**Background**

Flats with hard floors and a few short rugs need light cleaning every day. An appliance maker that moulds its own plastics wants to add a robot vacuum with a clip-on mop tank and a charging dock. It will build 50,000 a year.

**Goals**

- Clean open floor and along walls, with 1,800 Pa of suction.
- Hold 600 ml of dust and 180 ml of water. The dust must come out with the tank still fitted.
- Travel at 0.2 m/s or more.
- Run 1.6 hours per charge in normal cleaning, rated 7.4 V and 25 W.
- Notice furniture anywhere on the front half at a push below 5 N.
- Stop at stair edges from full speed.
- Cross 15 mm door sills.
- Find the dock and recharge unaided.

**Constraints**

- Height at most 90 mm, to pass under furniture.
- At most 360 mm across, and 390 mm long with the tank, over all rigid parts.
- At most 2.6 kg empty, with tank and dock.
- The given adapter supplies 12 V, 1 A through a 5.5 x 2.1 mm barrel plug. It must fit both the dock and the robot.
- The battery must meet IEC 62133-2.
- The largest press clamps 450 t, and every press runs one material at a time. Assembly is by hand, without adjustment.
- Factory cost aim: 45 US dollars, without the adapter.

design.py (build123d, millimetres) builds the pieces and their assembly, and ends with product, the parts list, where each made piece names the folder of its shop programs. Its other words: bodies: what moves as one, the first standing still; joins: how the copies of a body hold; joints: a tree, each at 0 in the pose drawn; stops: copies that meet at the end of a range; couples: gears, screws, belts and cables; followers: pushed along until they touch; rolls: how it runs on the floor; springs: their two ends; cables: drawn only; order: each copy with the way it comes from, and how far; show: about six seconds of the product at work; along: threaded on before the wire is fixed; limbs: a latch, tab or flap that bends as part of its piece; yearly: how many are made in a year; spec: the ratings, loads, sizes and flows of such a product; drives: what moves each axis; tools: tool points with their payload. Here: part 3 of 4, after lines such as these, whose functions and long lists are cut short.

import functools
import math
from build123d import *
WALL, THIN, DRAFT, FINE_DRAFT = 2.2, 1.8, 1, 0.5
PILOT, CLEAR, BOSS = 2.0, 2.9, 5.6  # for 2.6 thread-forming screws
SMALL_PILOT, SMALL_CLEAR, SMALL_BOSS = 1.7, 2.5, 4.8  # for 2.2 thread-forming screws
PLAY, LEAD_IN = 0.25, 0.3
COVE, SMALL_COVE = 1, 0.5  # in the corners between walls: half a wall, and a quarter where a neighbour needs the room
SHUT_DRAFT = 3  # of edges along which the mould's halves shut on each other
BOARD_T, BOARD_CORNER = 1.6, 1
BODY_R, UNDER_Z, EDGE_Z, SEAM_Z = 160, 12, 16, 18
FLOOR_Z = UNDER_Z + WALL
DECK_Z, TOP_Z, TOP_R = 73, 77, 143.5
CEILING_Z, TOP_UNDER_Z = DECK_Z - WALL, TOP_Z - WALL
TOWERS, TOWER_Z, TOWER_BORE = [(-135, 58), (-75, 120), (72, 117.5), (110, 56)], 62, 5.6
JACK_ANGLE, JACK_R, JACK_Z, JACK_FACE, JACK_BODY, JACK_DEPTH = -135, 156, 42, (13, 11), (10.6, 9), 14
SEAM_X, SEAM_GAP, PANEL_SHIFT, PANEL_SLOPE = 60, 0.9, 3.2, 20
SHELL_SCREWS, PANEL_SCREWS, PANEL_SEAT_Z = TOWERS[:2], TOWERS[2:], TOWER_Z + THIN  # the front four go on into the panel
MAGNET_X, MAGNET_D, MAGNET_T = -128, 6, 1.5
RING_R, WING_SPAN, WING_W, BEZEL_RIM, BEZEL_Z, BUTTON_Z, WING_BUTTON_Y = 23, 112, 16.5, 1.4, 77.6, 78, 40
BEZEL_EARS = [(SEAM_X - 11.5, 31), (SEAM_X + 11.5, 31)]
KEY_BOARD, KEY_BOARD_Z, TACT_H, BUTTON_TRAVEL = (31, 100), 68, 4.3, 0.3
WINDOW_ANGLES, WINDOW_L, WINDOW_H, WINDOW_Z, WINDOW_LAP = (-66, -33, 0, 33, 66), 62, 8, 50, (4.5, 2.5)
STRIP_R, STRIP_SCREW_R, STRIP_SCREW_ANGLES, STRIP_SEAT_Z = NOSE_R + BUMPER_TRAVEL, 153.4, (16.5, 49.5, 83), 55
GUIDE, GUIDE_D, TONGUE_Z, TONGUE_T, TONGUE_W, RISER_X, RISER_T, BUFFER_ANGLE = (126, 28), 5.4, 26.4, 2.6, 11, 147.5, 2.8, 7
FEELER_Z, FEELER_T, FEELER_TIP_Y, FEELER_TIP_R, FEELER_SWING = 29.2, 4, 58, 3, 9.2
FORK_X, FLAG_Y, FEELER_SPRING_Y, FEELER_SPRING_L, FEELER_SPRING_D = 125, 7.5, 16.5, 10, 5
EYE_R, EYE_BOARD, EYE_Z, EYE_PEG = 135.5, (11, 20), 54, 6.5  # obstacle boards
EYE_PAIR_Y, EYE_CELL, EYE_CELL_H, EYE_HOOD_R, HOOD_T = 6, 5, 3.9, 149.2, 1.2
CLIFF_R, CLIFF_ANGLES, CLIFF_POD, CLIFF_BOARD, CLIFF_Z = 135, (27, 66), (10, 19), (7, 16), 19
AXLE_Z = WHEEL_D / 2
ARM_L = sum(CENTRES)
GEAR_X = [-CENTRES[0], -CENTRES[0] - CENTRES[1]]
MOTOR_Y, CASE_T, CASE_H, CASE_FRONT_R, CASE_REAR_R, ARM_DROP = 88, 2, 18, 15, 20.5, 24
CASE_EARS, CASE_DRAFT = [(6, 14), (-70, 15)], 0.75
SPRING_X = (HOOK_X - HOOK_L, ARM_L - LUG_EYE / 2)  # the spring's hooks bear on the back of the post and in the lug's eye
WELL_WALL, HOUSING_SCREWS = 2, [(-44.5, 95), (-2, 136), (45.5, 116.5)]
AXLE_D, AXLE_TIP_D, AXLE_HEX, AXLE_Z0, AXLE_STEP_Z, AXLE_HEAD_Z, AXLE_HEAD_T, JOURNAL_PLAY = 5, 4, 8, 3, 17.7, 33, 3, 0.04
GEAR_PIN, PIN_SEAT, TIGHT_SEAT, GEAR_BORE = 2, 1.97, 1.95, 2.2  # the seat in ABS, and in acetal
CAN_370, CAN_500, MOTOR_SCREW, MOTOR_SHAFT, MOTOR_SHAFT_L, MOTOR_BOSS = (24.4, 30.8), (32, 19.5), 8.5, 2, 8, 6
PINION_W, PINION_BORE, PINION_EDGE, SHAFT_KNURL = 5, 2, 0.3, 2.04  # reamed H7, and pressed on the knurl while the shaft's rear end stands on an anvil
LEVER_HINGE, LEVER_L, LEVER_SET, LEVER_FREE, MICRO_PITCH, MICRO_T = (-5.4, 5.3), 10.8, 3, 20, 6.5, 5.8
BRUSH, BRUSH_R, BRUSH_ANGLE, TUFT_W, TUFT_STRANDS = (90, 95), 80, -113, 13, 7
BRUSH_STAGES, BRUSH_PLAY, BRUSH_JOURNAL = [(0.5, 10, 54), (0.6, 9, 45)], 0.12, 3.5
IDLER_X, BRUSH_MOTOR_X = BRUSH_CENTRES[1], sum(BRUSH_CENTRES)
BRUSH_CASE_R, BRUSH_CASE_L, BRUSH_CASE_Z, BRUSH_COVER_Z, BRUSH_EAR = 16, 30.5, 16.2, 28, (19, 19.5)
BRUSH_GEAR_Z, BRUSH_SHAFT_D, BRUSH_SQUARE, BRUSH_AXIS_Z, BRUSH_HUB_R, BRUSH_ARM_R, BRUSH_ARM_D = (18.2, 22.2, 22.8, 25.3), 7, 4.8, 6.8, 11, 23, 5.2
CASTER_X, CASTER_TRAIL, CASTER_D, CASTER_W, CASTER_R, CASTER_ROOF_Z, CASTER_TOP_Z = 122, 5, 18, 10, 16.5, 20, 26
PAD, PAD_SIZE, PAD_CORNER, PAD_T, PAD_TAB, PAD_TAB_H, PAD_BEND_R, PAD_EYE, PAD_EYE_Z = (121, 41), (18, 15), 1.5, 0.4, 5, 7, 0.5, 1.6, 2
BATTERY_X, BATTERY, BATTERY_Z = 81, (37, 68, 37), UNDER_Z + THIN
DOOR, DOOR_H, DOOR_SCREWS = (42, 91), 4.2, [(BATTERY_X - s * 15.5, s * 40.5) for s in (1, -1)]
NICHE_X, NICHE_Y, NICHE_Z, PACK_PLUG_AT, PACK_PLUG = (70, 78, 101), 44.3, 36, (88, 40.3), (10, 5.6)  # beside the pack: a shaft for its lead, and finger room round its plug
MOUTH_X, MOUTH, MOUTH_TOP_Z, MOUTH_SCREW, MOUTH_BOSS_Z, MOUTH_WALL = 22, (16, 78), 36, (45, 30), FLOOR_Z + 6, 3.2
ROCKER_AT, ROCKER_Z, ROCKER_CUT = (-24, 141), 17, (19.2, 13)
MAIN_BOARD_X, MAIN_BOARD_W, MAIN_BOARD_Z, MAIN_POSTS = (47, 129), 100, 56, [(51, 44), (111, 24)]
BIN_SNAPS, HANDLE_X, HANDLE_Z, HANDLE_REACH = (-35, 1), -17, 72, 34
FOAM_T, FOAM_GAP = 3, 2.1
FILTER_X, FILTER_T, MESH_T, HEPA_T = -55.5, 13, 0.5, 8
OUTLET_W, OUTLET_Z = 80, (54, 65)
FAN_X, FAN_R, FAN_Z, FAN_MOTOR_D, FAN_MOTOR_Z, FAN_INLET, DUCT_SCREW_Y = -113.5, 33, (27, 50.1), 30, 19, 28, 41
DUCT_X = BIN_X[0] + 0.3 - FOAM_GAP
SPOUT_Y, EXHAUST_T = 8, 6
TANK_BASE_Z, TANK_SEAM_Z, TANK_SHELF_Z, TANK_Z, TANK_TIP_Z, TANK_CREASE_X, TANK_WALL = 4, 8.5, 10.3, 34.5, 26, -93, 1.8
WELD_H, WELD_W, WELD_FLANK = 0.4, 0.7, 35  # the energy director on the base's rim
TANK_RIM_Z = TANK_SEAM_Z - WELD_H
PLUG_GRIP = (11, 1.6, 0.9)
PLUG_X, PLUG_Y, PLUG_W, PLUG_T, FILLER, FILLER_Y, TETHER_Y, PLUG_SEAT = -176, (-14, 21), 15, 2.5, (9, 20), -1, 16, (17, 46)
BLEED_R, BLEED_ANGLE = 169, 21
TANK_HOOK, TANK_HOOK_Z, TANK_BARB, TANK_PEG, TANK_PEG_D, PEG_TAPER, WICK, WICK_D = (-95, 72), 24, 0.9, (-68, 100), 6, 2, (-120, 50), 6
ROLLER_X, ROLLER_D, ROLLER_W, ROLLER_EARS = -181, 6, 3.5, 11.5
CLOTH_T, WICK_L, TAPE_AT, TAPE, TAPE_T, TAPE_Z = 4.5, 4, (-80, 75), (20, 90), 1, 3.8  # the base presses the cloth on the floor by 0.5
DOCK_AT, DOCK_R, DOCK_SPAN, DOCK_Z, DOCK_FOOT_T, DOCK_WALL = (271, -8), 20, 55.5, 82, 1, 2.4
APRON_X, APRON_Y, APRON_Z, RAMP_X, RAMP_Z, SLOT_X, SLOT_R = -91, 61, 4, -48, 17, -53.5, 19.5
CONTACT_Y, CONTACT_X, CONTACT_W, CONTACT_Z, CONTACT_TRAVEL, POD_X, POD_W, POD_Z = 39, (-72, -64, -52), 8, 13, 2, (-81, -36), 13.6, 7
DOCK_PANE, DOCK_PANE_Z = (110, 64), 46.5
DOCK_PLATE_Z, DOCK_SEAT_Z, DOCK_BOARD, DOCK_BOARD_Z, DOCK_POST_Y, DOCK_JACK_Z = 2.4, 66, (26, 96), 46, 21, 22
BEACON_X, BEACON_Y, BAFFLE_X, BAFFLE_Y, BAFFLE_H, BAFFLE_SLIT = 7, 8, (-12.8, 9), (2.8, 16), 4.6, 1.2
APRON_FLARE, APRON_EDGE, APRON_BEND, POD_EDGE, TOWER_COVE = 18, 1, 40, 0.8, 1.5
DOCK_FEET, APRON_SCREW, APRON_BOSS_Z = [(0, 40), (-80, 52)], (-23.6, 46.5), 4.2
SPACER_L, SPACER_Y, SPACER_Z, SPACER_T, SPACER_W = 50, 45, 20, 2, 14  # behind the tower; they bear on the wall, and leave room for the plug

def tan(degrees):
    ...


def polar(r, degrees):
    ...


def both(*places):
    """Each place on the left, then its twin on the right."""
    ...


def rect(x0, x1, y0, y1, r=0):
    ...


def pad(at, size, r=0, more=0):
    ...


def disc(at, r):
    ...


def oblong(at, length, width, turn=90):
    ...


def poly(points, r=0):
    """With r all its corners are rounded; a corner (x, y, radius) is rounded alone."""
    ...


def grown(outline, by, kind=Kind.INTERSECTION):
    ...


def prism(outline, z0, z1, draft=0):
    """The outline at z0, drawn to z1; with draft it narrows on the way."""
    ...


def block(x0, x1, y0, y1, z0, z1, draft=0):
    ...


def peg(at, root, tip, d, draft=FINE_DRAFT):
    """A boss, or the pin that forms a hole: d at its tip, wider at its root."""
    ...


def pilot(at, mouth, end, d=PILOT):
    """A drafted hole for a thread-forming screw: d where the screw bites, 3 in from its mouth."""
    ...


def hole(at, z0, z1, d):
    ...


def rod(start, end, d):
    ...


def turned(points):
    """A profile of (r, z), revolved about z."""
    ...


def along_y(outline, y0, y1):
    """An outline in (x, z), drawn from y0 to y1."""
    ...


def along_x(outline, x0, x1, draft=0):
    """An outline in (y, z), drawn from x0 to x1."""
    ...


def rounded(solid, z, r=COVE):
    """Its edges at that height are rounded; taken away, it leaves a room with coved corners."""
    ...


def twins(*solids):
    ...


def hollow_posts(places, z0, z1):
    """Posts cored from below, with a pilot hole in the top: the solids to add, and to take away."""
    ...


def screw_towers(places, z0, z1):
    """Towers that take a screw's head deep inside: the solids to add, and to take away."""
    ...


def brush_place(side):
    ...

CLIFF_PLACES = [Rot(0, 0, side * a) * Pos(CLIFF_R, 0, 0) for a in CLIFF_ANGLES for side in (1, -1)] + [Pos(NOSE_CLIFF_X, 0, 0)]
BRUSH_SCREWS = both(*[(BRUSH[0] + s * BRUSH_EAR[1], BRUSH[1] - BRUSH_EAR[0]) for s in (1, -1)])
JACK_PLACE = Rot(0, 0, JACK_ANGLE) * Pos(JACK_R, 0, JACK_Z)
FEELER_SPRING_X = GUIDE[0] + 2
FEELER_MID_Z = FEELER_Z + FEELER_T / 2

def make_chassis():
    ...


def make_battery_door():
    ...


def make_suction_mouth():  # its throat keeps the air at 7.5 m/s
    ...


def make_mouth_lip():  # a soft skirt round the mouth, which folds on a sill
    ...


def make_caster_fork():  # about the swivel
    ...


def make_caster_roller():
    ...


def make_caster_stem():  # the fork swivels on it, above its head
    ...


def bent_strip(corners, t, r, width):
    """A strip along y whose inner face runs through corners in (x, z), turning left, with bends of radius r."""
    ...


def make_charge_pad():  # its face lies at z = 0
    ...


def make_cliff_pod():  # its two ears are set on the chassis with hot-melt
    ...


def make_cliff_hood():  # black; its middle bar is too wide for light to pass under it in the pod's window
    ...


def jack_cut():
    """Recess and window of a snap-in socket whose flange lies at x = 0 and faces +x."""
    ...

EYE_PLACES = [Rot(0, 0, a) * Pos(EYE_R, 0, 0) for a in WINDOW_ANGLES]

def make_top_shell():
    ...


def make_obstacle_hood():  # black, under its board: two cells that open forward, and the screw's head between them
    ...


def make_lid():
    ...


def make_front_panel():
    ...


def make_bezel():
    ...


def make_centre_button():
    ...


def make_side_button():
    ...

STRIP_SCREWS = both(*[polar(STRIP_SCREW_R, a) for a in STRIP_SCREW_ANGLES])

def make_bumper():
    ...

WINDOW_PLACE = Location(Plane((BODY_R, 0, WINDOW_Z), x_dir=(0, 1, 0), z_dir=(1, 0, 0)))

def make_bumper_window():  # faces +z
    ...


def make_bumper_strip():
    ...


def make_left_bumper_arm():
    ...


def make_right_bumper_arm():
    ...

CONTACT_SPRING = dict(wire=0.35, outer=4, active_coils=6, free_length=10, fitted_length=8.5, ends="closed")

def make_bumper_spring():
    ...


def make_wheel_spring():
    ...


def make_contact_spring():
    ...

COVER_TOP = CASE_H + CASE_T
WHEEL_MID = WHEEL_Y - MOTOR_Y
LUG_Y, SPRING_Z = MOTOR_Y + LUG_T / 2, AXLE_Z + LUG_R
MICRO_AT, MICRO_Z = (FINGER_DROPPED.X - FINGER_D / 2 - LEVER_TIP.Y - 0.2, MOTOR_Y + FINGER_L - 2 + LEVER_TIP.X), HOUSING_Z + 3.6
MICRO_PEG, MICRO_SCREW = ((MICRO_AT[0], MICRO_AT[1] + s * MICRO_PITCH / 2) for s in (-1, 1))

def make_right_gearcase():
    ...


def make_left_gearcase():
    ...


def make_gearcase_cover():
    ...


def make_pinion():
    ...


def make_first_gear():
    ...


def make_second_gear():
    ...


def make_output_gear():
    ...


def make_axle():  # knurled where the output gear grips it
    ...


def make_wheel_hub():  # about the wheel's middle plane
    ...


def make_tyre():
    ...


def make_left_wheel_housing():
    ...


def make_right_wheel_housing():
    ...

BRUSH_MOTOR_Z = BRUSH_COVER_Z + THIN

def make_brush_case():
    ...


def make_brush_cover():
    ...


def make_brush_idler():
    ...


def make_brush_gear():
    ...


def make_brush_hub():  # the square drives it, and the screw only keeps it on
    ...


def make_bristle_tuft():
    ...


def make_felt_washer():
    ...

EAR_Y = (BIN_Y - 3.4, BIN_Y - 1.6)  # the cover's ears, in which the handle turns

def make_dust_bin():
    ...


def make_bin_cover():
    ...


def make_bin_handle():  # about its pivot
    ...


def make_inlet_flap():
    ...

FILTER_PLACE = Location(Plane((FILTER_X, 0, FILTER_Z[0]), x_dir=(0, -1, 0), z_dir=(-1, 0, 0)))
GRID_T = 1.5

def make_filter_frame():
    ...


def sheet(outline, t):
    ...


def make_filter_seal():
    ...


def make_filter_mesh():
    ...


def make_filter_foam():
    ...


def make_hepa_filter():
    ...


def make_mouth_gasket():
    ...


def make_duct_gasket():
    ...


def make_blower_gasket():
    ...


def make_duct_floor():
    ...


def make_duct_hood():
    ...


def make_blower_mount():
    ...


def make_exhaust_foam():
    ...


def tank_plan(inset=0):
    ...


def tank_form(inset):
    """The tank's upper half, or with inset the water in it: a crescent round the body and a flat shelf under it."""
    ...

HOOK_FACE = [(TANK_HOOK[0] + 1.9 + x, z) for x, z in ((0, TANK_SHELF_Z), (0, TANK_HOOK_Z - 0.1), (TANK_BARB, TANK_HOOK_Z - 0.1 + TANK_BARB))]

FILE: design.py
def hook_shadow():
    """The room under a hook's barb, which a slide fills."""
    return along_y(poly([*HOOK_FACE, (0, HOOK_FACE[-1][1]), (0, TANK_SHELF_Z)]), TANK_HOOK[1] - 4, TANK_HOOK[1] + 4)


PLUG_Z = TANK_Z - 0.6


@functools.cache
def make_tank_top():
    x, (tip, top) = TANK_HOOK[0], HOOK_FACE[-1]
    hook = poly([(x + 0.1, TANK_SHELF_Z), *HOOK_FACE, (tip, top + 0.5), (x + 1.4, top + 3), (x + 0.5, top + 3)])
    bleeds = both(polar(BLEED_R, 180 - BLEED_ANGLE))
    with BuildPart() as tank:
        add(tank_form(0))
        add(tank_form(TANK_WALL), mode=Mode.SUBTRACT)
        add([prism(oblong((PLUG_X, 0), PLUG_SEAT[1] + 2, PLUG_SEAT[0] + 2), TANK_Z - 1, PLUG_Z - TANK_WALL)])
        add(twins(along_y(hook, TANK_HOOK[1] - 4, TANK_HOOK[1] + 4), peg(TANK_PEG, TANK_SHELF_Z, FLOOR_Z + 1.5, TANK_PEG_D, PEG_TAPER), prism(pad((-110, 100), (30, 2)), TANK_SHELF_Z, UNDER_Z),
                  prism(pad((-75, 40), (30, 2)), TANK_SHELF_Z, UNDER_Z)))  # hooks, pegs and rests
        add([prism(oblong((PLUG_X, 0), PLUG_SEAT[1], PLUG_SEAT[0]), PLUG_Z, TANK_Z), prism(oblong((PLUG_X, FILLER_Y), FILLER[1], FILLER[0]), PLUG_Z - 4, PLUG_Z),
             hole((PLUG_X, TETHER_Y), PLUG_Z - 4, PLUG_Z, 3), hole((PLUG_X + 4, 29), TANK_Z - 0.5, TANK_Z, 2.5), *twins(peg(TANK_PEG, FLOOR_Z + 1.5, TANK_SHELF_Z, 3.2)),
             *[s for p in bleeds for s in (hole(p, TANK_Z - 0.5, TANK_Z, 4), hole(p, TANK_Z - 3, TANK_Z, 1))]], mode=Mode.SUBTRACT)
    return tank.part


ROLLER_Z, ROLLER_PIN = ROLLER_D / 2, 1.5

@functools.cache
def make_tank_base():
    floor = TANK_BASE_Z + WALL
    pocket = (ROLLER_D + 1.5, ROLLER_W + 0.6)
    with BuildPart() as base:
        add(prism(tank_plan(), TANK_RIM_Z, TANK_BASE_Z, 2))
        fillet(base.faces().sort_by(Axis.Z)[0].edges(), 0.8)
        add(prism(tank_plan(TANK_WALL + 1.2), TANK_RIM_Z, floor, 3), mode=Mode.SUBTRACT)
        add(prism(tank_plan((TANK_WALL - WELD_W) / 2), TANK_RIM_Z, TANK_SEAM_Z, WELD_FLANK) - prism(tank_plan((TANK_WALL + WELD_W) / 2), TANK_RIM_Z, TANK_SEAM_Z, -WELD_FLANK))  # energy director, all round
        add((prism(tank_plan(TANK_WALL + 0.15), TANK_RIM_Z, TANK_SEAM_Z + 1.2) - prism(tank_plan(TANK_WALL + 1.2), TANK_RIM_Z, TANK_SEAM_Z + 2)) & block(-200, TANK_CREASE_X + 5, -200, 200, 0, 20))  # locating lip
        add([*[hole(p, floor, TANK_RIM_Z, 2.5) for p in both((-80, 25), (-80, 75), (-80, 120), (-110, 25), (-110, 80), (-140, 25))], *[hole(p, floor, floor + 1.4, WICK_D + 3) for p in both(WICK)]])  # props and wick collars
        add([prism(pad((ROLLER_X, 0), pocket, 1, 1.5), floor, ROLLER_D + 2),
             *twins(along_y(poly([(ROLLER_X - 4, TANK_BASE_Z), (ROLLER_X - 2.2, 1), (ROLLER_X + 2.2, 1), (ROLLER_X + 4, TANK_BASE_Z)]), pocket[1] / 2, ROLLER_EARS / 2))])
        add([prism(pad((ROLLER_X, 0), pocket), TANK_BASE_Z, ROLLER_D + 0.5), rod((ROLLER_X, -10, ROLLER_Z), (ROLLER_X, 10, ROLLER_Z), ROLLER_PIN - 0.04),
             *[hole(p, TANK_BASE_Z, floor + 1.4, WICK_D - 0.3) for p in both(WICK)], *twins(prism(pad(TAPE_AT, TAPE, 2, 0.3), TANK_BASE_Z, TAPE_Z + TAPE_T))], mode=Mode.SUBTRACT)
    return base.part


@functools.cache
def make_fill_plug():
    (y0, y1), under = PLUG_Y, PLUG_Z - TANK_WALL
    with BuildPart() as plug:
        add(prism(oblong((PLUG_X, (y0 + y1) / 2), y1 - y0, PLUG_W) + rect(PLUG_X - PLUG_W / 2, PLUG_X + PLUG_W / 2, y0, 0, 1.5), PLUG_Z, PLUG_Z + PLUG_T))
        fillet(plug.faces().sort_by(Axis.Z)[-1].edges(), 0.6)
        add(prism(oblong((PLUG_X, y0 + 0.7 + PLUG_GRIP[1] / 2), *PLUG_GRIP[:2], 0), PLUG_Z + PLUG_T, PLUG_Z + PLUG_T + PLUG_GRIP[2], 15))  # finger ridge
        add(prism(oblong((PLUG_X, FILLER_Y), FILLER[1] + 0.6, FILLER[0] + 0.6), PLUG_Z, under - 4))
        chamfer(plug.faces().sort_by(Axis.Z)[0].edges(), 1.8)
        add(Pos(PLUG_X, TETHER_Y, 0) * turned([(0, PLUG_Z), (1.55, PLUG_Z), (1.55, under), (2, under - 0.3), (1, under - 3), (0.9, under - 9), (0, under - 9)]))  # tether
        add(prism(oblong((PLUG_X, FILLER_Y), FILLER[1] - 5, FILLER[0] - 5), under - 4, PLUG_Z - 0.5, 2), mode=Mode.SUBTRACT)
    return plug.part


@functools.cache
def make_tank_roller():
    r, w = ROLLER_D / 2, ROLLER_W / 2
    with BuildPart() as roller:
        add(turned([(ROLLER_PIN / 2 + 0.1, -w), (r - 0.6, -w), (r - 0.05, -w + 0.6), (r, 0), (r - 0.05, w - 0.6), (r - 0.6, w), (ROLLER_PIN / 2 + 0.1, w)]))
    return roller.part


def make_wick():
    return sheet(disc((0, 0), WICK_D / 2), WICK_L)


def make_mop_cloth():
    return sheet(tank_plan(3.5) - rect(-200, ROLLER_X + 10, -25, 25), CLOTH_T)


def make_hook_tape():
    return sheet(pad((0, 0), TAPE, 2), TAPE_T)


# ---------------------------------------------------------------- dock
POD_MID = sum(POD_X) / 2
CARRIER_X = (CONTACT_X[0] + CONTACT_X[2]) / 2
CONTACT_SPRING_X = CARRIER_X + 4
PANE_PLACE = Location((-DOCK_R + (DOCK_PANE_Z - DOCK_FOOT_T) * tan(FINE_DRAFT), 0, DOCK_PANE_Z), (0, FINE_DRAFT, 0)) * Location(Plane((0, 0, 0), x_dir=(0, 1, 0), z_dir=(1, 0, 0)))
DOCK_JACK_PLACE = Pos(DOCK_R - 0.8, 0, DOCK_JACK_Z)


def dock_tower(inset=0):
    return oblong((0, 0), 2 * (DOCK_SPAN + DOCK_R - inset), 2 * (DOCK_R - inset))


@functools.cache
def dock_plan(inset=0):
    corner = Vector(0, DOCK_SPAN) + Vector(polar(DOCK_R, 90 + APRON_FLARE))
    waist = corner.X - (corner.Y - APRON_Y) / tan(APRON_FLARE)
    side = [(APRON_X, APRON_Y), (waist, APRON_Y), (corner.X, corner.Y), (0, DOCK_SPAN)]
    with BuildSketch() as plan:
        add(poly([*side, *[(x, -y) for x, y in side[::-1]]]))
        add(dock_tower())
        add(oblong((SLOT_X - 40, 0), 80 + 2 * SLOT_R, 2 * SLOT_R, 0), mode=Mode.SUBTRACT)
        fillet(plan.vertices().group_by(Axis.X)[0], 7)
        fillet(plan.vertices().filter_by(lambda v: abs(v.X - waist) < 0.1), DOCK_R)
    return grown(plan.sketch, -inset) if inset else plan.sketch


def dock_form(inset):
    """The dock's outside, or with inset its room."""
    roof = 1.6 * bool(inset)
    with BuildSketch() as side:
        add(poly([(APRON_X - 1, 0), (APRON_X - 1, APRON_Z - roof), (RAMP_X, APRON_Z + 0.4 - roof), (0, RAMP_Z - roof), (0, 0)]))
        fillet(side.vertices().filter_by(lambda v: abs(v.X - RAMP_X) < 0.1), APRON_BEND + roof)
    with BuildPart() as apron:
        add(prism(dock_plan(inset + 0.05), DOCK_FOOT_T, RAMP_Z + 1, DRAFT) & along_y(side.sketch, -100, 100))
        if not inset:
            tops = [f for f in apron.faces() if f.normal_at().Z > 0.5]
            fillet([e for f in tops for e in f.edges() if sum(e in g.edges() for g in tops) == 1 and e.center().X < -1], APRON_EDGE)
    with BuildPart() as pod:
        add(prism(oblong((POD_MID, CONTACT_Y), POD_X[1] - POD_X[0] - 2 * roof, POD_W - 2 * roof, 0), DOCK_PLATE_Z, POD_Z - roof, 6))
        if not inset:
            fillet(pod.faces().sort_by(Axis.Z)[-1].edges(), POD_EDGE)
    with BuildPart() as form:
        add(prism(dock_tower(inset), DOCK_FOOT_T, DOCK_Z - inset, FINE_DRAFT))
        if not inset:
            chamfer(form.faces().sort_by(Axis.Z)[-1].edges(), 1, 1.6)
        else:
            fillet(form.faces().sort_by(Axis.Z)[-1].edges(), COVE)
        add([apron.part, *twins(pod.part)])
        if not inset:
            fillet(form.edges().filter_by(Axis.Y).sort_by_distance((-DOCK_R, 0, RAMP_Z))[0], TOWER_COVE)
    return form.part


def pane_cut():
    return [PANE_PLACE * s for s in (prism(pad((0, 0), DOCK_PANE, 1, 0.1), -20, 1.2), prism(pad((0, 0), DOCK_PANE, 1, -3), 1.2, DOCK_WALL + 0.5))]


@functools.cache
def make_dock_housing():
    screws = both((0, DOCK_SPAN))
    with BuildPart() as dock:
        add(dock_form(0))
        add(dock_form(DOCK_WALL), mode=Mode.SUBTRACT)
        add(twins(block(DOCK_R - 1.2, DOCK_R + SPACER_L - 1, SPACER_Y - SPACER_T / 2, SPACER_Y + SPACER_T / 2, DOCK_FOOT_T, SPACER_Z, FINE_DRAFT),
                  block(DOCK_R + SPACER_L - SPACER_T, DOCK_R + SPACER_L, SPACER_Y - SPACER_W / 2, SPACER_Y + SPACER_W / 2, DOCK_FOOT_T, SPACER_Z, FINE_DRAFT)))  # spacers, each with a flat end
        add([*[peg(p, DOCK_Z - 1, DOCK_SEAT_Z, BOSS) for p in screws], *twins(peg(APRON_SCREW, APRON_BOSS_Z + 5.8, APRON_BOSS_Z, SMALL_BOSS))])
        add([*pane_cut(), *[DOCK_JACK_PLACE * s for s in jack_cut()], hole((0, 0), DOCK_Z - DOCK_WALL, DOCK_Z, 3.05), *[pilot(p, DOCK_SEAT_Z, DOCK_Z - DOCK_WALL) for p in screws],
             *twins(pilot(APRON_SCREW, APRON_BOSS_Z, APRON_BOSS_Z + 5.6, SMALL_PILOT)),
             *twins(block(CONTACT_X[0] - 0.7, CONTACT_X[2] + 0.7, CONTACT_Y - CONTACT_W / 2 - PLAY, CONTACT_Y + CONTACT_W / 2 + PLAY, POD_Z - 1.7, POD_Z))], mode=Mode.SUBTRACT)
    return dock.part


@functools.cache
def make_dock_window():
    with BuildPart() as pane:
        add([prism(pad((0, 0), DOCK_PANE, 1), 0, 1.2), prism(pad((0, 0), DOCK_PANE, 1, -3.2), 1.2, 1.8)])
    return pane.part


@functools.cache
def make_dock_bottom():
    towers, tower_bores = screw_towers(both((0, DOCK_SPAN)), DOCK_PLATE_Z, DOCK_SEAT_Z)
    posts, post_bores = hollow_posts(both((0, DOCK_POST_Y)), DOCK_PLATE_Z, DOCK_BOARD_Z)
    with BuildPart() as bottom:
        add(prism(dock_plan(DOCK_WALL + 0.3), DOCK_FOOT_T, DOCK_PLATE_Z))
        add([*towers, *posts, *[peg(p, DOCK_PLATE_Z, DOCK_PLATE_Z + 2.5, 3) for p in both((CONTACT_SPRING_X, CONTACT_Y))]])
        add(twins(peg(APRON_SCREW, DOCK_PLATE_Z, APRON_BOSS_Z, SMALL_BOSS + 2.4), *[block(CONTACT_X[2] + 1.5, -DOCK_R, CONTACT_Y + s * 3, CONTACT_Y + s * 4.2, DOCK_PLATE_Z, APRON_BOSS_Z - 0.2, DRAFT) for s in (1, -1)]))  # these carry the springs' push
        add([*tower_bores, *post_bores, *twins(peg(APRON_SCREW, DOCK_FOOT_T, APRON_BOSS_Z - 1.4, 4.5), hole(APRON_SCREW, DOCK_FOOT_T, APRON_BOSS_Z, SMALL_CLEAR))], mode=Mode.SUBTRACT)
    return bottom.part


BAFFLE_Z = DOCK_BOARD_Z + BOARD_T


def baffle_blank():
    return block(*BAFFLE_X, -BAFFLE_Y[1] - HOOD_T, BAFFLE_Y[1] + HOOD_T, BAFFLE_Z, BAFFLE_Z + BAFFLE_H + HOOD_T, SHUT_DRAFT)


@functools.cache
def make_beacon_baffle():  # black: the middle beacon shines through a slit, and each outer one only to its own side
    (x0, x1), (y0, y1), z = BAFFLE_X, BAFFLE_Y, (BAFFLE_Z, BAFFLE_Z + BAFFLE_H)
    middle = rect(x0 + HOOD_T, x1 + 1, -y0, y0)
    outer = poly([(x1 + 1, y0 + HOOD_T), (x1 + 1, y1), (x0 - 1, y1), (x0 - 1, BEACON_Y), (x0 + HOOD_T, BEACON_Y), (x0 + HOOD_T, y0 + HOOD_T)])
    with BuildPart() as baffle:
        add([baffle_blank(), prism(oblong((0, 0), 2 * DOCK_POST_Y + 7, 7), BAFFLE_Z, BAFFLE_Z + BOARD_T)])
        add([*[rounded(prism(cell, *z, DRAFT), z[1], SMALL_COVE) for cell in (middle, outer, outer.mirror(Plane.XZ))], block(x0 - 1, 0, -BAFFLE_SLIT / 2, BAFFLE_SLIT / 2, *z, FINE_DRAFT),
             *twins(hole((0, DOCK_POST_Y), *z, CLEAR))], mode=Mode.SUBTRACT)
    return baffle.part


STRIP_T, STRIP_W, STRIP_BEND_R, FLANGE_Z = 0.4, 5, 0.6, POD_Z - 2.6
CONTACT_LINE = [(CONTACT_X[2], FLANGE_Z), (CONTACT_X[2], CONTACT_Z - STRIP_T), (CONTACT_X[1], CONTACT_Z - STRIP_T), (CONTACT_X[0], POD_Z + 1), (CONTACT_X[0], FLANGE_Z)]


@functools.cache
def make_contact_carrier():
    with BuildSketch() as side:
        add(poly(CONTACT_LINE))
        fillet(side.vertices().filter_by(lambda v: v.Y > POD_Z), STRIP_BEND_R)
    with BuildPart() as carrier:
        add(along_y(side.sketch, -5, 5) & block(CONTACT_X[0] - 2, CONTACT_X[2] + 2, -CONTACT_W / 2, CONTACT_W / 2, FLANGE_Z, CONTACT_Z, FINE_DRAFT))
        add(block(CONTACT_X[0] + 1, CONTACT_X[2] - 1, -CONTACT_W / 2 - 0.8, CONTACT_W / 2 + 0.8, FLANGE_Z, FLANGE_Z + 1))  # flanges under the pod
        add([block(CONTACT_X[1] + 0.5, CONTACT_X[2] - 1.5, -2.5, 2.5, FLANGE_Z, DOCK_PLATE_Z + CONTACT_SPRING["fitted_length"], DRAFT),
             block(CONTACT_X[0] + 1.5, CONTACT_X[1] - 0.8, -2.5, 2.5, FLANGE_Z, POD_Z + 0.3, DRAFT)], mode=Mode.SUBTRACT)
    return carrier.part


@functools.cache
def make_contact_strip():
    with BuildPart() as strip:
        add(bent_strip(CONTACT_LINE, STRIP_T, STRIP_BEND_R, STRIP_W))
    return strip.part


def make_dock_foot():
    return sheet(disc((0, 0), 4), DOCK_FOOT_T)


# ---------------------------------------------------------------- circuit boards, bare
MAIN_BOARD_MID = sum(MAIN_BOARD_X) / 2
# outline (middle, size), and holes (x, y, d)
MAIN_LAYOUT = ((MAIN_BOARD_MID, 0), (MAIN_BOARD_X[1] - MAIN_BOARD_X[0], MAIN_BOARD_W), [(*p, CLEAR) for p in both(*MAIN_POSTS)])
KEY_LAYOUT = ((SEAM_X, 0), KEY_BOARD, [(*p, SMALL_CLEAR) for p in both(*BEZEL_EARS)])
EYE_LAYOUT = ((0, 0), EYE_BOARD, [(0, 0, SMALL_CLEAR), (0, -EYE_PEG, 2.1)])
CLIFF_LAYOUT = ((0, 0), CLIFF_BOARD, [])
DOCK_LAYOUT = ((0, 0), DOCK_BOARD, [(*p, CLEAR) for p in both((0, DOCK_POST_Y))])
# Keyed sockets on the main board: side-entry ones at its two edges by their x, upright ones by their place; left and right ones are twins.
EDGE_SOCKETS = {"wheel": 65, "switch": 81, "fan": 81, "battery": 94, "charge": 94}
TOP_SOCKETS = {"lift": (82, 33), "brush": (BRUSH[0], 33), "keys": (98, -1), "pads": (116, 0)}
# Each infrared sensor has a socket of its own; those of the shell lie under the hatch.
EYE_SOCKETS = [(108, 7.5 * k) for k in range(-2, 3)]
CLIFF_SOCKETS = [*both((124, 36), (124, 44)), (124, -27)]
RECEIVER = (124, 18.5)  # the beacon's two receivers; the middle obstacle hood shades each from the other side
EYE_SOCKET_Y, DOCK_SOCKETS = 6.5, {"supply": (8, 41), "contacts": (8, -41), "lamp": (8, -31)}
# Sockets with unlike pins differ in series or in poles, so that no lead fits where it would do harm.
JST = {"ZH": (1.5, 4.5), "PH": (2, 6), "EH": (2.5, 6)}  # pitch, and the upright socket's height
SERIES = {"lift": "ZH", "lamp": "ZH", "keys": "PH", "pads": "PH", "supply": "PH", "brush": "EH", "contacts": "EH"}


def board(middle, size, holes):
    with BuildPart() as bare:
        extrude(pad(middle, size, BOARD_CORNER), BOARD_T)
        for x, y, d in holes:
            add(hole((x, y), 0, BOARD_T, d), mode=Mode.SUBTRACT)
    return bare.part


def make_main_board():
    middle, size, holes = MAIN_LAYOUT
    return board(middle, size, [*holes, *[(EDGE_SOCKETS[name], MAIN_BOARD_W / 2 - 4.6, 3) for name in ("battery", "switch")]])  # pegs of the two Micro-Fit 3.0 sockets


def make_button_board():
    return board(*KEY_LAYOUT)


def make_obstacle_board():
    return board(*EYE_LAYOUT)


def make_cliff_board():
    return board(*CLIFF_LAYOUT)


def make_dock_board():
    return board(*DOCK_LAYOUT)


# ---------------------------------------------------------------- bought parts
def pan_screw(d, length, head, high, point):
    with BuildPart() as screw:
        add(turned([(0, -length), (d * (0.1 if point > d / 2 else 0.38), -length), (d / 2, point - length), (d / 2, 0), (head / 2, 0), (head / 2, high * 0.55), (head * 0.33, high), (0, high)]))
        add([Rot(0, 0, a) * block(-head * 0.24, head * 0.24, -d * 0.1, d * 0.1, high * 0.45, high) for a in (0, 90)], mode=Mode.SUBTRACT)
    return screw.part


def tapping_screw(d, length):
    return pan_screw(d, length, 1.9 * d, 0.83 * d, 0.8 * d)


def chamfered_ring(bore, d, length, edge=0.2):
    with BuildPart() as ring:
        add(turned([(bore / 2, 0), (d / 2 - edge, 0), (d / 2, edge), (d / 2, length - edge), (d / 2 - edge, length), (bore / 2, length)]))
    return ring.part


def flutes(d, z0, z1):
    """The grooves of a straight knurl."""
    return [Rot(0, 0, 36 * k) * prism(poly([(d / 2 - 0.08, 0), (d / 2 + 0.08, -0.16), (d / 2 + 0.08, 0.16)]), z0, z1) for k in range(10)]


def knurled_pin(d, length, knurl=2.5):
    with BuildPart() as pin:
        add(chamfered_ring(0, d, length, d / 10))
        add(flutes(d, length - knurl, length), mode=Mode.SUBTRACT)
    return pin.part


def can_motor(d, length, encoder=False):
    """The can's front lies on z = 0, its shaft points to +z."""
    with BuildPart() as motor:
        add(hole((0, 0), 2.5 - length, 0, d))
        fillet(motor.edges().sort_by(Axis.Z)[-1], 0.9)
        add([hole((0, 0), -length, 2.5 - length, d - 1), hole((0, 0), 0, 1.2, MOTOR_BOSS), *[prism(pad(p, (2.4, 0.4)), -length - 2.5, -length) for p in both((0, d / 3))]])
        if encoder:  # Hall board, its sensor and its socket
            add([hole((0, 0), -length - 3.2, -length - 2, d - 1), block(-10.5, -8, -2, 2, -length - 7, -length - 3.2), block(8, 10.5, -4, 4, -length - 7, -length - 3.2)])
        add([hole((0, 0), -length - 4, 2, MOTOR_SHAFT + 0.06), *[hole(p, -3, 0, 2) for p in both((0, MOTOR_SCREW))]], mode=Mode.SUBTRACT)
    return motor.part


def motor_shaft(rear, encoder=False):
    knurl = (MOTOR_SHAFT_L - PINION_W, MOTOR_SHAFT_L - 1)
    with BuildPart() as shaft:
        add([hole((0, 0), -rear, MOTOR_SHAFT_L, MOTOR_SHAFT), hole((0, 0), *knurl, SHAFT_KNURL)])
        add(flutes(SHAFT_KNURL, *knurl), mode=Mode.SUBTRACT)
        if encoder:
            add(hole((0, 0), -rear, 3 - rear, 13))  # encoder magnet
    return shaft.part


def make_blower():
    z0, z1 = FAN_Z
    volute = disc((0, 0), FAN_R) + rect(-FAN_R, 0, SPOUT_Y, FAN_R)
    with BuildPart() as blower:
        add([prism(volute, z0, z1), hole((0, 0), FAN_MOTOR_Z, z0, FAN_MOTOR_D)])
        add([prism(disc((0, 0), FAN_R - 1.5) + rect(-FAN_R - 1, 0, SPOUT_Y + 1.5, FAN_R - 1.5), z0 + 2, z1 - 1.5), hole((0, 0), z1 - 2, z1, FAN_INLET), hole((0, 0), FAN_MOTOR_Z + 1, z0 + 2, 3.06)], mode=Mode.SUBTRACT)
    return blower.part


def make_impeller():
    z0, z1 = FAN_Z[0] + 6, FAN_Z[1] - 3
    with BuildPart() as impeller:
        add([hole((0, 0), FAN_MOTOR_Z + 1, z0, 3), hole((0, 0), z0 - 3, z0, 20), hole((0, 0), z0, z0 + 1.2, 54), hole((0, 0), z1 - 1.2, z1, 54) - hole((0, 0), z0, z1, FAN_INLET)])
        add([Rot(0, 0, 40 * k) * Pos(19, 0, 0) * Rot(0, 0, 45) * block(-8, 8, -0.5, 0.5, z0, z1) for k in range(9)])
    return impeller.part


def make_battery():
    (x, y, z), cell = BATTERY, BATTERY[0] / 2
    with BuildPart() as pack:
        add(along_y(rect(-x / 2, x / 2, 0, z, cell / 2), -y / 2, y / 2))
        fillet(pack.edges().filter_by(Axis.Y, reverse=True), 1)
    return pack.part


def make_battery_plug():  # Micro-Fit 3.0, mated: the half with the rim snaps into a panel that lies on z = 0, the pack's half hangs from it
    w = PACK_PLUG[0] / 2
    with BuildPart() as plug:
        add([prism(pad((0, 0), PACK_PLUG), -6, 11), prism(pad((0, 0), (PACK_PLUG[0] + 2, PACK_PLUG[1])), -1, 0), prism(pad((0, 0), (9.8, 4.4)), -13.5, -6), block(-1.5, 1.5, -4.2, -2, -12, -3)])
        add([along_y(poly([(s * w, THIN + 0.05), (s * (w + 0.6), THIN + 0.05), (s * w, 7)]), -1.5, 1.5) for s in (1, -1)])
    return plug.part


def make_lift_switch():  # subminiature microswitch, lever towards +y
    with BuildPart() as case:
        add([block(-6.4, 6.4, -1.5, 5, 0, MICRO_T), *[block(x - 0.25, x + 0.25, -5, -1.5, 2.3, 3.5) for x in (-5.08, 0, 5.08)]])
        add([*[hole((s * MICRO_PITCH / 2, 0), 0, MICRO_T, 2.1) for s in (1, -1)], hole(LEVER_HINGE, 1.2, MICRO_T - 1.2, 1.3)], mode=Mode.SUBTRACT)
    return case.part


def make_lift_lever():
    with BuildPart() as lever:
        with Locations(Location((*LEVER_HINGE, MICRO_T / 2), (0, 0, LEVER_FREE))):
            Cylinder(0.6, 3.2)
            with Locations((LEVER_L / 2, 0, 0)):
                Box(LEVER_L, 0.3, 3.2)
    return lever.part


def make_main_switch():  # its rim's underside on z = 0, the rocker towards +z
    l, w = ROCKER_CUT
    with BuildPart() as housing:
        add([prism(pad((0, 0), (21, 15), 1), 0, 2), prism(pad((0, 0), ROCKER_CUT, 0, -0.15), -12.5, 0), *[block(x - 0.4, x + 0.4, -2.4, 2.4, -20, -12.5) for x in (0, 7)]])
        add([along_y(poly([(s * (l / 2 - 0.2), -2), (s * (l / 2 + 0.5), -2.1), (s * (l / 2 - 0.2), -8)]), -3, 3) for s in (1, -1)])
        add([prism(pad((0, 0), (l - 2.3, w - 1.7)), -4.5, 2), rod((0, -w / 2 + 0.4, 1), (0, w / 2 - 0.4, 1), 1.3)], mode=Mode.SUBTRACT)
    return housing.part


def make_main_switch_rocker():
    r, w = ROCKER_CUT[0] / 2 - 1.3, ROCKER_CUT[1] / 2
    side = disc((0, 0), r) & poly([(0, 1.3), (r, 1.3 + r * tan(10)), (r, -2), (-r, -2), (-r, 1.3 + r * tan(10))])
    with BuildPart() as rocker:
        add([Location((0, 0, 1), (0, -10, 0)) * s for s in (along_y(side, 1 - w, w - 1), rod((0, 0.45 - w, 0), (0, w - 0.45, 0), 1.2))])
    return rocker.part


def make_dc_socket():  # takes a 5.5 x 2.1 barrel plug
    w = JACK_BODY[0] / 2
    with BuildPart() as socket:
        add([along_x(pad((0, 0), JACK_FACE, 0.5), 0, 1), along_x(pad((0, 0), JACK_BODY), -JACK_DEPTH, 0), *[block(-JACK_DEPTH - 4, -JACK_DEPTH, y - 0.2, y + 0.2, -1.2, 1.2) for y in (-3, 3)]])
        add(twins(prism(poly([(-1.9, w), (-1.9, w + 0.55), (-6, w)]), -2, 2)))
        add(rod((1, 0, 0), (-8.5, 0, 0), 6.3) - rod((0, 0, 0), (-9, 0, 0), 2), mode=Mode.SUBTRACT)
    return socket.part


def make_tact_switch():
    with BuildPart() as body:
        add([prism(pad((0, 0), (6, 6)), 0, 3.5), *[prism(pad((x, y), (2, 0.7)), 0, 0.3) for x in (-3.5, 3.5) for y in (-2.25, 2.25)]])
        add(hole((0, 0), 2.7 - BUTTON_TRAVEL, 3.5, 3.7), mode=Mode.SUBTRACT)
    return body.part


def make_tact_plunger():
    with BuildPart() as plunger:
        add(hole((0, 0), 2.7, TACT_H, 3.5))
    return plunger.part


def make_optical_fork():  # hangs under the board, its beam along y
    with BuildPart() as fork:
        add(block(-3, 3, -6.5, 6.5, -10, 0))
        add(block(-3, 3, -2.5, 2.5, -10, -3), mode=Mode.SUBTRACT)
    return fork.part


def make_status_lamp():
    with BuildPart() as lamp:
        add([hole((0, 0), 0, 1, 3.8), hole((0, 0), 1, 3.66, 3), Pos(0, 0, 3.66) * Solid.make_sphere(1.5), block(-1.5, 1.5, -0.25, 0.25, -4, 0)])
    return lamp.part


# ---------------------------------------------------------------- places; of each pair the left one comes first
SIDES = (1, -1)
HERE, FLIP = Location(), Rot(180, 0, 0)
ARMS = [Location((ARM_L, s * MOTOR_Y, AXLE_Z), (-90 * s, 0, 0)) for s in SIDES]
WHEELS = [arm * Pos(-ARM_L, 0, WHEEL_MID) for arm in ARMS]
MICROS = [Location(Plane((MICRO_AT[0], s * MICRO_AT[1], MICRO_Z + MICRO_T * (s < 0)), x_dir=(0, -s, 0), z_dir=(0, 0, s))) for s in SIDES]
DRIVES = [brush_place(s) for s in SIDES]
BRUSH_PITCH = 360 / BRUSH_STAGES[1][2]
BRUSH_TURN = round((BRUSH_ANGLE - 90) / BRUSH_PITCH) * BRUSH_PITCH  # whole teeth, so that the gears mesh
BRUSHES = [drive * Rot(0, 0, -s * BRUSH_TURN) for drive, s in zip(DRIVES, SIDES)]
BRUSH_MOTORS = [drive * Pos(BRUSH_MOTOR_X, 0, BRUSH_MOTOR_Z) * FLIP for drive in DRIVES]
SIDE_BUTTONS = [HERE, Pos(2 * SEAM_X, 0, 0) * Rot(0, 0, 180)]
TACTS = [Pos(SEAM_X, y, KEY_BOARD_Z) for y in (0, WING_BUTTON_Y, -WING_BUTTON_Y)]
CASTER = Pos(CASTER_X, 0, 0)
CASTER_AXLE = Location((CASTER_X - CASTER_TRAIL, 0, CASTER_D / 2), (-90, 0, 0))
TANK_AXLE = Location((ROLLER_X, 0, ROLLER_Z), (-90, 0, 0))
ROCKER = Pos(*ROCKER_AT, ROCKER_Z) * FLIP
DOCK = Pos(*DOCK_AT, 0)
CONTACTS = [DOCK * Pos(0, s * CONTACT_Y, 0) for s in SIDES]
WASHER_Z = FEELER_Z + FEELER_T + 0.2


def down(places, z, on=HERE):
    return [on * Pos(*p, z) for p in places]


def up(places, z, on=HERE):
    return [on * Pos(*p, z) * FLIP for p in places]


SCREWS = {
    "Long screw": {"shell": up(both(*SHELL_SCREWS), TOWER_Z - WALL), "panel": up(both(*PANEL_SCREWS), TOWER_Z - WALL), "brush drives": down(BRUSH_SCREWS, BRUSH_MOTOR_Z),
                   "duct": down(both((FAN_X, DUCT_SCREW_Y)), OUTLET_Z[0] + THIN), "dock": up(both((0, DOCK_SPAN)), DOCK_SEAT_Z - WALL, DOCK),
                   "dock board": down(both((0, DOCK_POST_Y)), BAFFLE_Z + BOARD_T, DOCK)},
    "Screw": {"housings": down(both(*HOUSING_SCREWS), AXLE_Z + WELL_WALL), "main board": down(both(*MAIN_POSTS), MAIN_BOARD_Z + BOARD_T), "door": up(DOOR_SCREWS, UNDER_Z + DOOR_H - THIN),
              "mouth": down(both(MOUTH_SCREW), MOUTH_BOSS_Z + THIN), "guides": down(both(GUIDE), WASHER_Z + 0.5)},
    "Small screw": {"left case": down(both(*CASE_EARS), COVER_TOP, ARMS[0]), "right case": down(both(*CASE_EARS), COVER_TOP, ARMS[1]), "bezel": up(both(*BEZEL_EARS), KEY_BOARD_Z - BOARD_T),
                    "strip": up(STRIP_SCREWS, STRIP_SEAT_Z - THIN), "apron": up(both(APRON_SCREW), APRON_BOSS_Z - 1.4, DOCK),
                    "left brush": up([(0, 0)], BRUSH_AXIS_Z - 1.6, BRUSHES[0]), "right brush": up([(0, 0)], BRUSH_AXIS_Z - 1.6, BRUSHES[1])},
    "Hood screw": {"eyes": [place * Pos(0, 0, EYE_Z - BOARD_T - HOOD_T) * FLIP for place in EYE_PLACES]},
    "Switch screw": {"lift switches": down(both(MICRO_SCREW), MICRO_Z + MICRO_T)},
    "Motor screw": {"left motor": down(both((0, MOTOR_SCREW)), CASE_T, ARMS[0]), "right motor": down(both((0, MOTOR_SCREW)), CASE_T, ARMS[1]),
                    "left brush motor": down(both((0, MOTOR_SCREW)), THIN, BRUSH_MOTORS[0]), "right brush motor": down(both((0, MOTOR_SCREW)), THIN, BRUSH_MOTORS[1])},
}


def screw_places(kind):
    return [place for group in SCREWS[kind].values() for place in group]


def screws(group):
    """The copies' names of one group of screws."""
    kind = next(k for k in SCREWS if group in SCREWS[k])
    groups = [g for g, places in SCREWS[kind].items() for _ in places]
    return [f"{kind}-{n}" for n, g in enumerate(groups, 1) if g == group]


def copies(part, places):
    return [place * part for place in places]


if __name__ == "__main__":
    assembly = Compound(children=[
        Location((0, 0, 0)) * make_chassis(),  # Chassis-1
        Location((0, 0, 0)) * make_top_shell(),  # Top shell-1
        Location((0, 0, 0)) * make_lid(),  # Lid-1
        Location((0, 0, 0)) * make_front_panel(),  # Front panel-1
        Location((0, 0, 0)) * make_bezel(),  # Bezel-1
        Location((0, 0, 0)) * make_centre_button(),  # Centre button-1
        *copies(make_side_button(), SIDE_BUTTONS),  # Side button
        Pos(0, 0, KEY_BOARD_Z - BOARD_T) * make_button_board(),  # Button board-1
        *copies(make_tact_switch(), TACTS),  # Tact switch
        *copies(make_tact_plunger(), TACTS),  # Tact plunger
        *copies(chamfered_ring(0, MAGNET_D, MAGNET_T), [Pos(MAGNET_X, 0, z - MAGNET_T) for z in (DECK_Z, TOP_UNDER_Z)]),  # Magnet
        *copies(make_obstacle_board(), [place * Pos(0, 0, EYE_Z) * FLIP for place in EYE_PLACES]),  # Obstacle board
        *copies(make_obstacle_hood(), EYE_PLACES),  # Obstacle hood
        *copies(make_dc_socket(), [JACK_PLACE, DOCK * DOCK_JACK_PLACE]),  # DC socket
        Location((0, 0, 0)) * make_bumper(),  # Bumper-1
        *copies(make_bumper_window(), [Rot(0, 0, a) * WINDOW_PLACE for a in WINDOW_ANGLES]),  # Bumper window
        Location((0, 0, 0)) * make_bumper_strip(),  # Bumper strip-1
        Location((0, 0, 0)) * make_left_bumper_arm(),  # Left bumper arm-1
        Location((0, 0, 0)) * make_right_bumper_arm(),  # Right bumper arm-1
        *copies(make_bumper_spring(), [Location((FEELER_SPRING_X, s * FEELER_SPRING_Y, FEELER_MID_Z), (0, 90, 0)) for s in SIDES]),  # Bumper spring
        *copies(chamfered_ring(2.7, 8, 0.5, 0.05), down(both(GUIDE), WASHER_Z)),  # Washer

        ARMS[0] * make_left_gearcase(),  # Left gearcase-1
        ARMS[1] * make_right_gearcase(),  # Right gearcase-1
        *copies(make_gearcase_cover(), ARMS),  # Gearcase cover
        *copies(can_motor(*CAN_370, encoder=True), ARMS),  # Wheel motor
        *copies(motor_shaft(CAN_370[1] + 7, encoder=True), ARMS),  # Wheel motor shaft
        *copies(make_pinion(), [place * Pos(0, 0, MOTOR_SHAFT_L - PINION_W - 0.4) for place in ARMS + BRUSH_MOTORS]),  # Pinion
        *copies(make_first_gear(), [arm * Pos(GEAR_X[0], 0, 0) for arm in ARMS]),  # First gear
        *copies(make_second_gear(), [arm * Pos(GEAR_X[1], 0, 0) for arm in ARMS]),  # Second gear
        *copies(make_output_gear(), [arm * Pos(-ARM_L, 0, 0) for arm in ARMS]),  # Output gear
        *copies(chamfered_ring(0, GEAR_PIN, 18), [arm * Pos(x, 0, 1) for arm in ARMS for x in GEAR_X]),  # Gear pin
        *copies(chamfered_ring(AXLE_TIP_D, 8, 4), [arm * Pos(-ARM_L, 0, AXLE_Z0) for arm in ARMS]),  # Inner bush
        *copies(chamfered_ring(AXLE_D, 9, 5), [arm * Pos(-ARM_L, 0, CASE_H) for arm in ARMS]),  # Outer bush
        *copies(make_axle(), [arm * Pos(-ARM_L, 0, 0) for arm in ARMS]),  # Axle
        *copies(make_wheel_hub(), WHEELS),  # Wheel hub
        *copies(make_tyre(), WHEELS),  # Tyre
        Location((0, 0, 0)) * make_left_wheel_housing(),  # Left wheel housing-1
        Location((0, 0, 0)) * make_right_wheel_housing(),  # Right wheel housing-1
        *copies(make_wheel_spring(), [Location((SPRING_X[0], s * LUG_Y, SPRING_Z), (0, 90, 0)) for s in SIDES]),  # Wheel spring
        *copies(make_lift_switch(), MICROS),  # Lift switch
        *copies(make_lift_lever(), MICROS),  # Lift lever
        *copies(make_brush_case(), DRIVES),  # Brush case
        *copies(make_brush_cover(), DRIVES),  # Brush cover
        *copies(can_motor(*CAN_500), BRUSH_MOTORS),  # Brush motor
        *copies(motor_shaft(CAN_500[1]), BRUSH_MOTORS),  # Brush motor shaft
        *copies(make_brush_idler(), [drive * Pos(IDLER_X, 0, 0) for drive in DRIVES]),  # Brush idler
        *copies(chamfered_ring(0, GEAR_PIN, 12), [drive * Pos(IDLER_X, 0, BRUSH_CASE_Z) for drive in DRIVES]),  # Idler pin
        *copies(make_brush_gear(), BRUSHES),  # Brush gear
        *copies(make_felt_washer(), [drive * Pos(0, 0, UNDER_Z - 1.1) for drive in DRIVES]),  # Felt washer
        *copies(make_brush_hub(), BRUSHES),  # Brush hub
        *copies(make_bristle_tuft(), [brush * Rot(0, 0, a) for brush in BRUSHES for a in (0, 180)]),  # Bristle tuft
        CASTER * make_caster_fork(),  # Caster fork-1
        CASTER * make_caster_stem(),  # Caster stem-1
        CASTER_AXLE * make_caster_roller(),  # Caster roller-1
        CASTER_AXLE * Pos(0, 0, -8) * knurled_pin(GEAR_PIN, 16),  # Caster pin-1
        *copies(make_charge_pad(), down(both(PAD), UNDER_Z - PAD_T)),  # Charge pad
        *copies(make_cliff_pod(), CLIFF_PLACES),  # Cliff pod
        *copies(make_cliff_hood(), CLIFF_PLACES),  # Cliff hood
        *copies(make_cliff_board(), [place * Pos(0, 0, CLIFF_Z + BOARD_T) * FLIP for place in CLIFF_PLACES]),  # Cliff board
        ROCKER * make_main_switch(),  # Main switch-1
        ROCKER * make_main_switch_rocker(),  # Main switch rocker-1
        Pos(BATTERY_X, 0, BATTERY_Z) * make_battery(),  # Battery-1
        Pos(*PACK_PLUG_AT, NICHE_Z) * make_battery_plug(),  # Battery plug-1
        Location((0, 0, 0)) * make_battery_door(),  # Battery door-1
        Pos(0, 0, MAIN_BOARD_Z) * make_main_board(),  # Main board-1
        *copies(make_optical_fork(), down(both((FORK_X, FLAG_Y)), MAIN_BOARD_Z)),  # Optical fork
        Location((0, 0, 0)) * make_suction_mouth(),  # Suction mouth-1
        Location((0, 0, 0)) * make_mouth_lip(),  # Mouth lip-1
        Pos(MOUTH_X, 0, MOUTH_TOP_Z) * make_mouth_gasket(),  # Mouth gasket-1
        Location((0, 0, 0)) * make_dust_bin(),  # Dust bin-1
        Location((0, 0, 0)) * make_bin_cover(),  # Bin cover-1
        Pos(HANDLE_X, 0, HANDLE_Z) * make_bin_handle(),  # Bin handle-1
        *copies(knurled_pin(GEAR_PIN, 8, 5.5), [Location((HANDLE_X, s * EAR_Y[1], HANDLE_Z), (90 * s, 0, 0)) for s in SIDES]),  # Handle pin
        Location((0, 0, 0)) * make_inlet_flap(),  # Inlet flap-1
        FILTER_PLACE * make_filter_frame(),  # Filter frame-1
        FILTER_PLACE * Pos(0, 0, FILTER_T - FOAM_T) * make_filter_seal(),  # Filter seal-1
        FILTER_PLACE * Pos(0, 0, GRID_T) * make_filter_mesh(),  # Filter mesh-1
        FILTER_PLACE * Pos(0, 0, GRID_T + MESH_T) * make_filter_foam(),  # Filter foam-1
        FILTER_PLACE * Pos(0, 0, FILTER_T - HEPA_T) * make_hepa_filter(),  # HEPA filter-1
        Location(Plane.YZ.offset(DUCT_X)) * make_duct_gasket(),  # Duct gasket-1
        Location((0, 0, 0)) * make_duct_floor(),  # Duct floor-1
        Location((0, 0, 0)) * make_duct_hood(),  # Duct hood-1
        Pos(FAN_X, 0, FAN_Z[1]) * make_blower_gasket(),  # Blower gasket-1
        Pos(FAN_X, 0, 0) * make_blower(),  # Blower-1
        Pos(FAN_X, 0, 0) * make_impeller(),  # Impeller-1
        Pos(FAN_X, 0, 0) * make_blower_mount(),  # Blower mount-1
        Location(Plane.YZ.offset(FAN_X - FAN_R - EXHAUST_T)) * make_exhaust_foam(),  # Exhaust foam-1
        Location((0, 0, 0)) * make_tank_top(),  # Tank top-1
        Location((0, 0, 0)) * make_tank_base(),  # Tank base-1
        Location((0, 0, 0)) * make_fill_plug(),  # Fill plug-1
        TANK_AXLE * make_tank_roller(),  # Tank roller-1
        TANK_AXLE * Pos(0, 0, -5) * knurled_pin(ROLLER_PIN, 10),  # Roller pin-1
        *copies(make_wick(), down(both(WICK), TANK_BASE_Z - 0.4)),  # Wick
        *copies(make_hook_tape(), down(both(TAPE_AT), TAPE_Z)),  # Hook tape
        Location((0, 0, 0)) * make_mop_cloth(),  # Mop cloth-1
        DOCK * make_dock_housing(),  # Dock housing-1
        DOCK * PANE_PLACE * make_dock_window(),  # Dock window-1
        DOCK * make_dock_bottom(),  # Dock bottom-1
        DOCK * Pos(0, 0, DOCK_BOARD_Z) * make_dock_board(),  # Dock board-1
        DOCK * make_beacon_baffle(),  # Beacon baffle-1
        DOCK * Pos(0, 0, DOCK_Z - DOCK_WALL - 3.2) * make_status_lamp(),  # Status lamp-1
        *copies(make_contact_carrier(), CONTACTS),  # Contact carrier
        *copies(make_contact_strip(), CONTACTS),  # Contact strip
        *copies(make_contact_spring(), [contact * Pos(CONTACT_SPRING_X, 0, DOCK_PLATE_Z) for contact in CONTACTS]),  # Contact spring
        *copies(make_dock_foot(), down(both(*DOCK_FEET), 0, DOCK)),  # Dock foot
        *copies(tapping_screw(2.6, 10), screw_places("Long screw")),  # Long screw
        *copies(tapping_screw(2.6, 8), screw_places("Screw")),  # Screw
        *copies(tapping_screw(2.2, 6.5), screw_places("Small screw")),  # Small screw
        *copies(tapping_screw(2.2, 8), screw_places("Hood screw")),  # Hood screw
        *copies(tapping_screw(2, 10), screw_places("Switch screw")),  # Switch screw
        *copies(pan_screw(2, 4, 4, 1.6, 0.24), screw_places("Motor screw")),  # Motor screw
    ])


# ---------------------------------------------------------------- the product
def made(name, material, finish, **more):
    return {name: {"folder": name.lower().replace(" ", "_"), "material": material, "finish": finish, **more}}


def bought(name, sold_as, material=None, finish=None, grams=None, **more):
    return {name: {"bought": sold_as, **{k: v for k, v in dict(material=material, finish=finish, grams=grams).items() if v}, **more}}


def numbers(name, *which):
    return [f"{name}-{n}" for n in which]


def at(place, x=0, y=0, z=0):
    return list((place * Pos(x, y, z)).position)


def hinge(name, on, point, axis, **more):
    return {"name": name, "type": "hinge", "on": on, "moves": name, "at": list(point), "axis": list(axis), **more}


def slide(name, on, point, axis, travel, **more):
    return {"name": name, "type": "slide", "on": on, "moves": name, "at": list(point), "axis": list(axis), "range": [0, travel], **more}


def put(what, way=None, travel=40, **more):
    return {"put": [what] if isinstance(what, str) else what, **({"from": list(way), "travel": travel} if way else {}), **more}


def group(name, *steps):
    return {"group": name, "steps": list(steps)}


UP, DOWN, LEFT, RIGHT, AHEAD, BEHIND = (0, 0, 1), (0, 0, -1), (0, 1, 0), (0, -1, 0), (1, 0, 0), (-1, 0, 0)
BLACK, SATIN, SMOKE, IVORY, GLOSS = "#232325 plastic", "#343437 plastic", "#48516a clear plastic", "#ece8dc plastic", "#0c0a10 plastic"
POM, MOTOR_THREADS = "acetal (POM)", [{"male": False, "d": 2, "pitch": 0.4, "from": [0, y, 0], "to": [0, y, -3]} for y in (MOTOR_SCREW, -MOTOR_SCREW)]
WHEEL_MOTOR, BRUSH_MOTOR = "brushed DC motor 370, 7.4 V, 5300 rpm, 0.8 A stalled, with Hall encoder and knurled shaft", "brushed DC motor 500, 7.4 V, 5100 rpm, 0.5 A stalled, with knurled shaft"
BLOWER, MICROSWITCH = "brushless blower motor 66 mm, 7.4 V 11 W, 18000 rpm, 1800 Pa, with driver", "lever microswitch 12.8 x 6.5 x 5.8, changeover, 1 A 30 V DC"
ROCKER_SWITCH, TACT = "rectangular rocker switch 21 x 15, cut-out 19.2 x 13, 1-pole, 6 A", "tactile switch 6 x 6 x 4.3, surface mount, 1.6 N"

pieces = {}
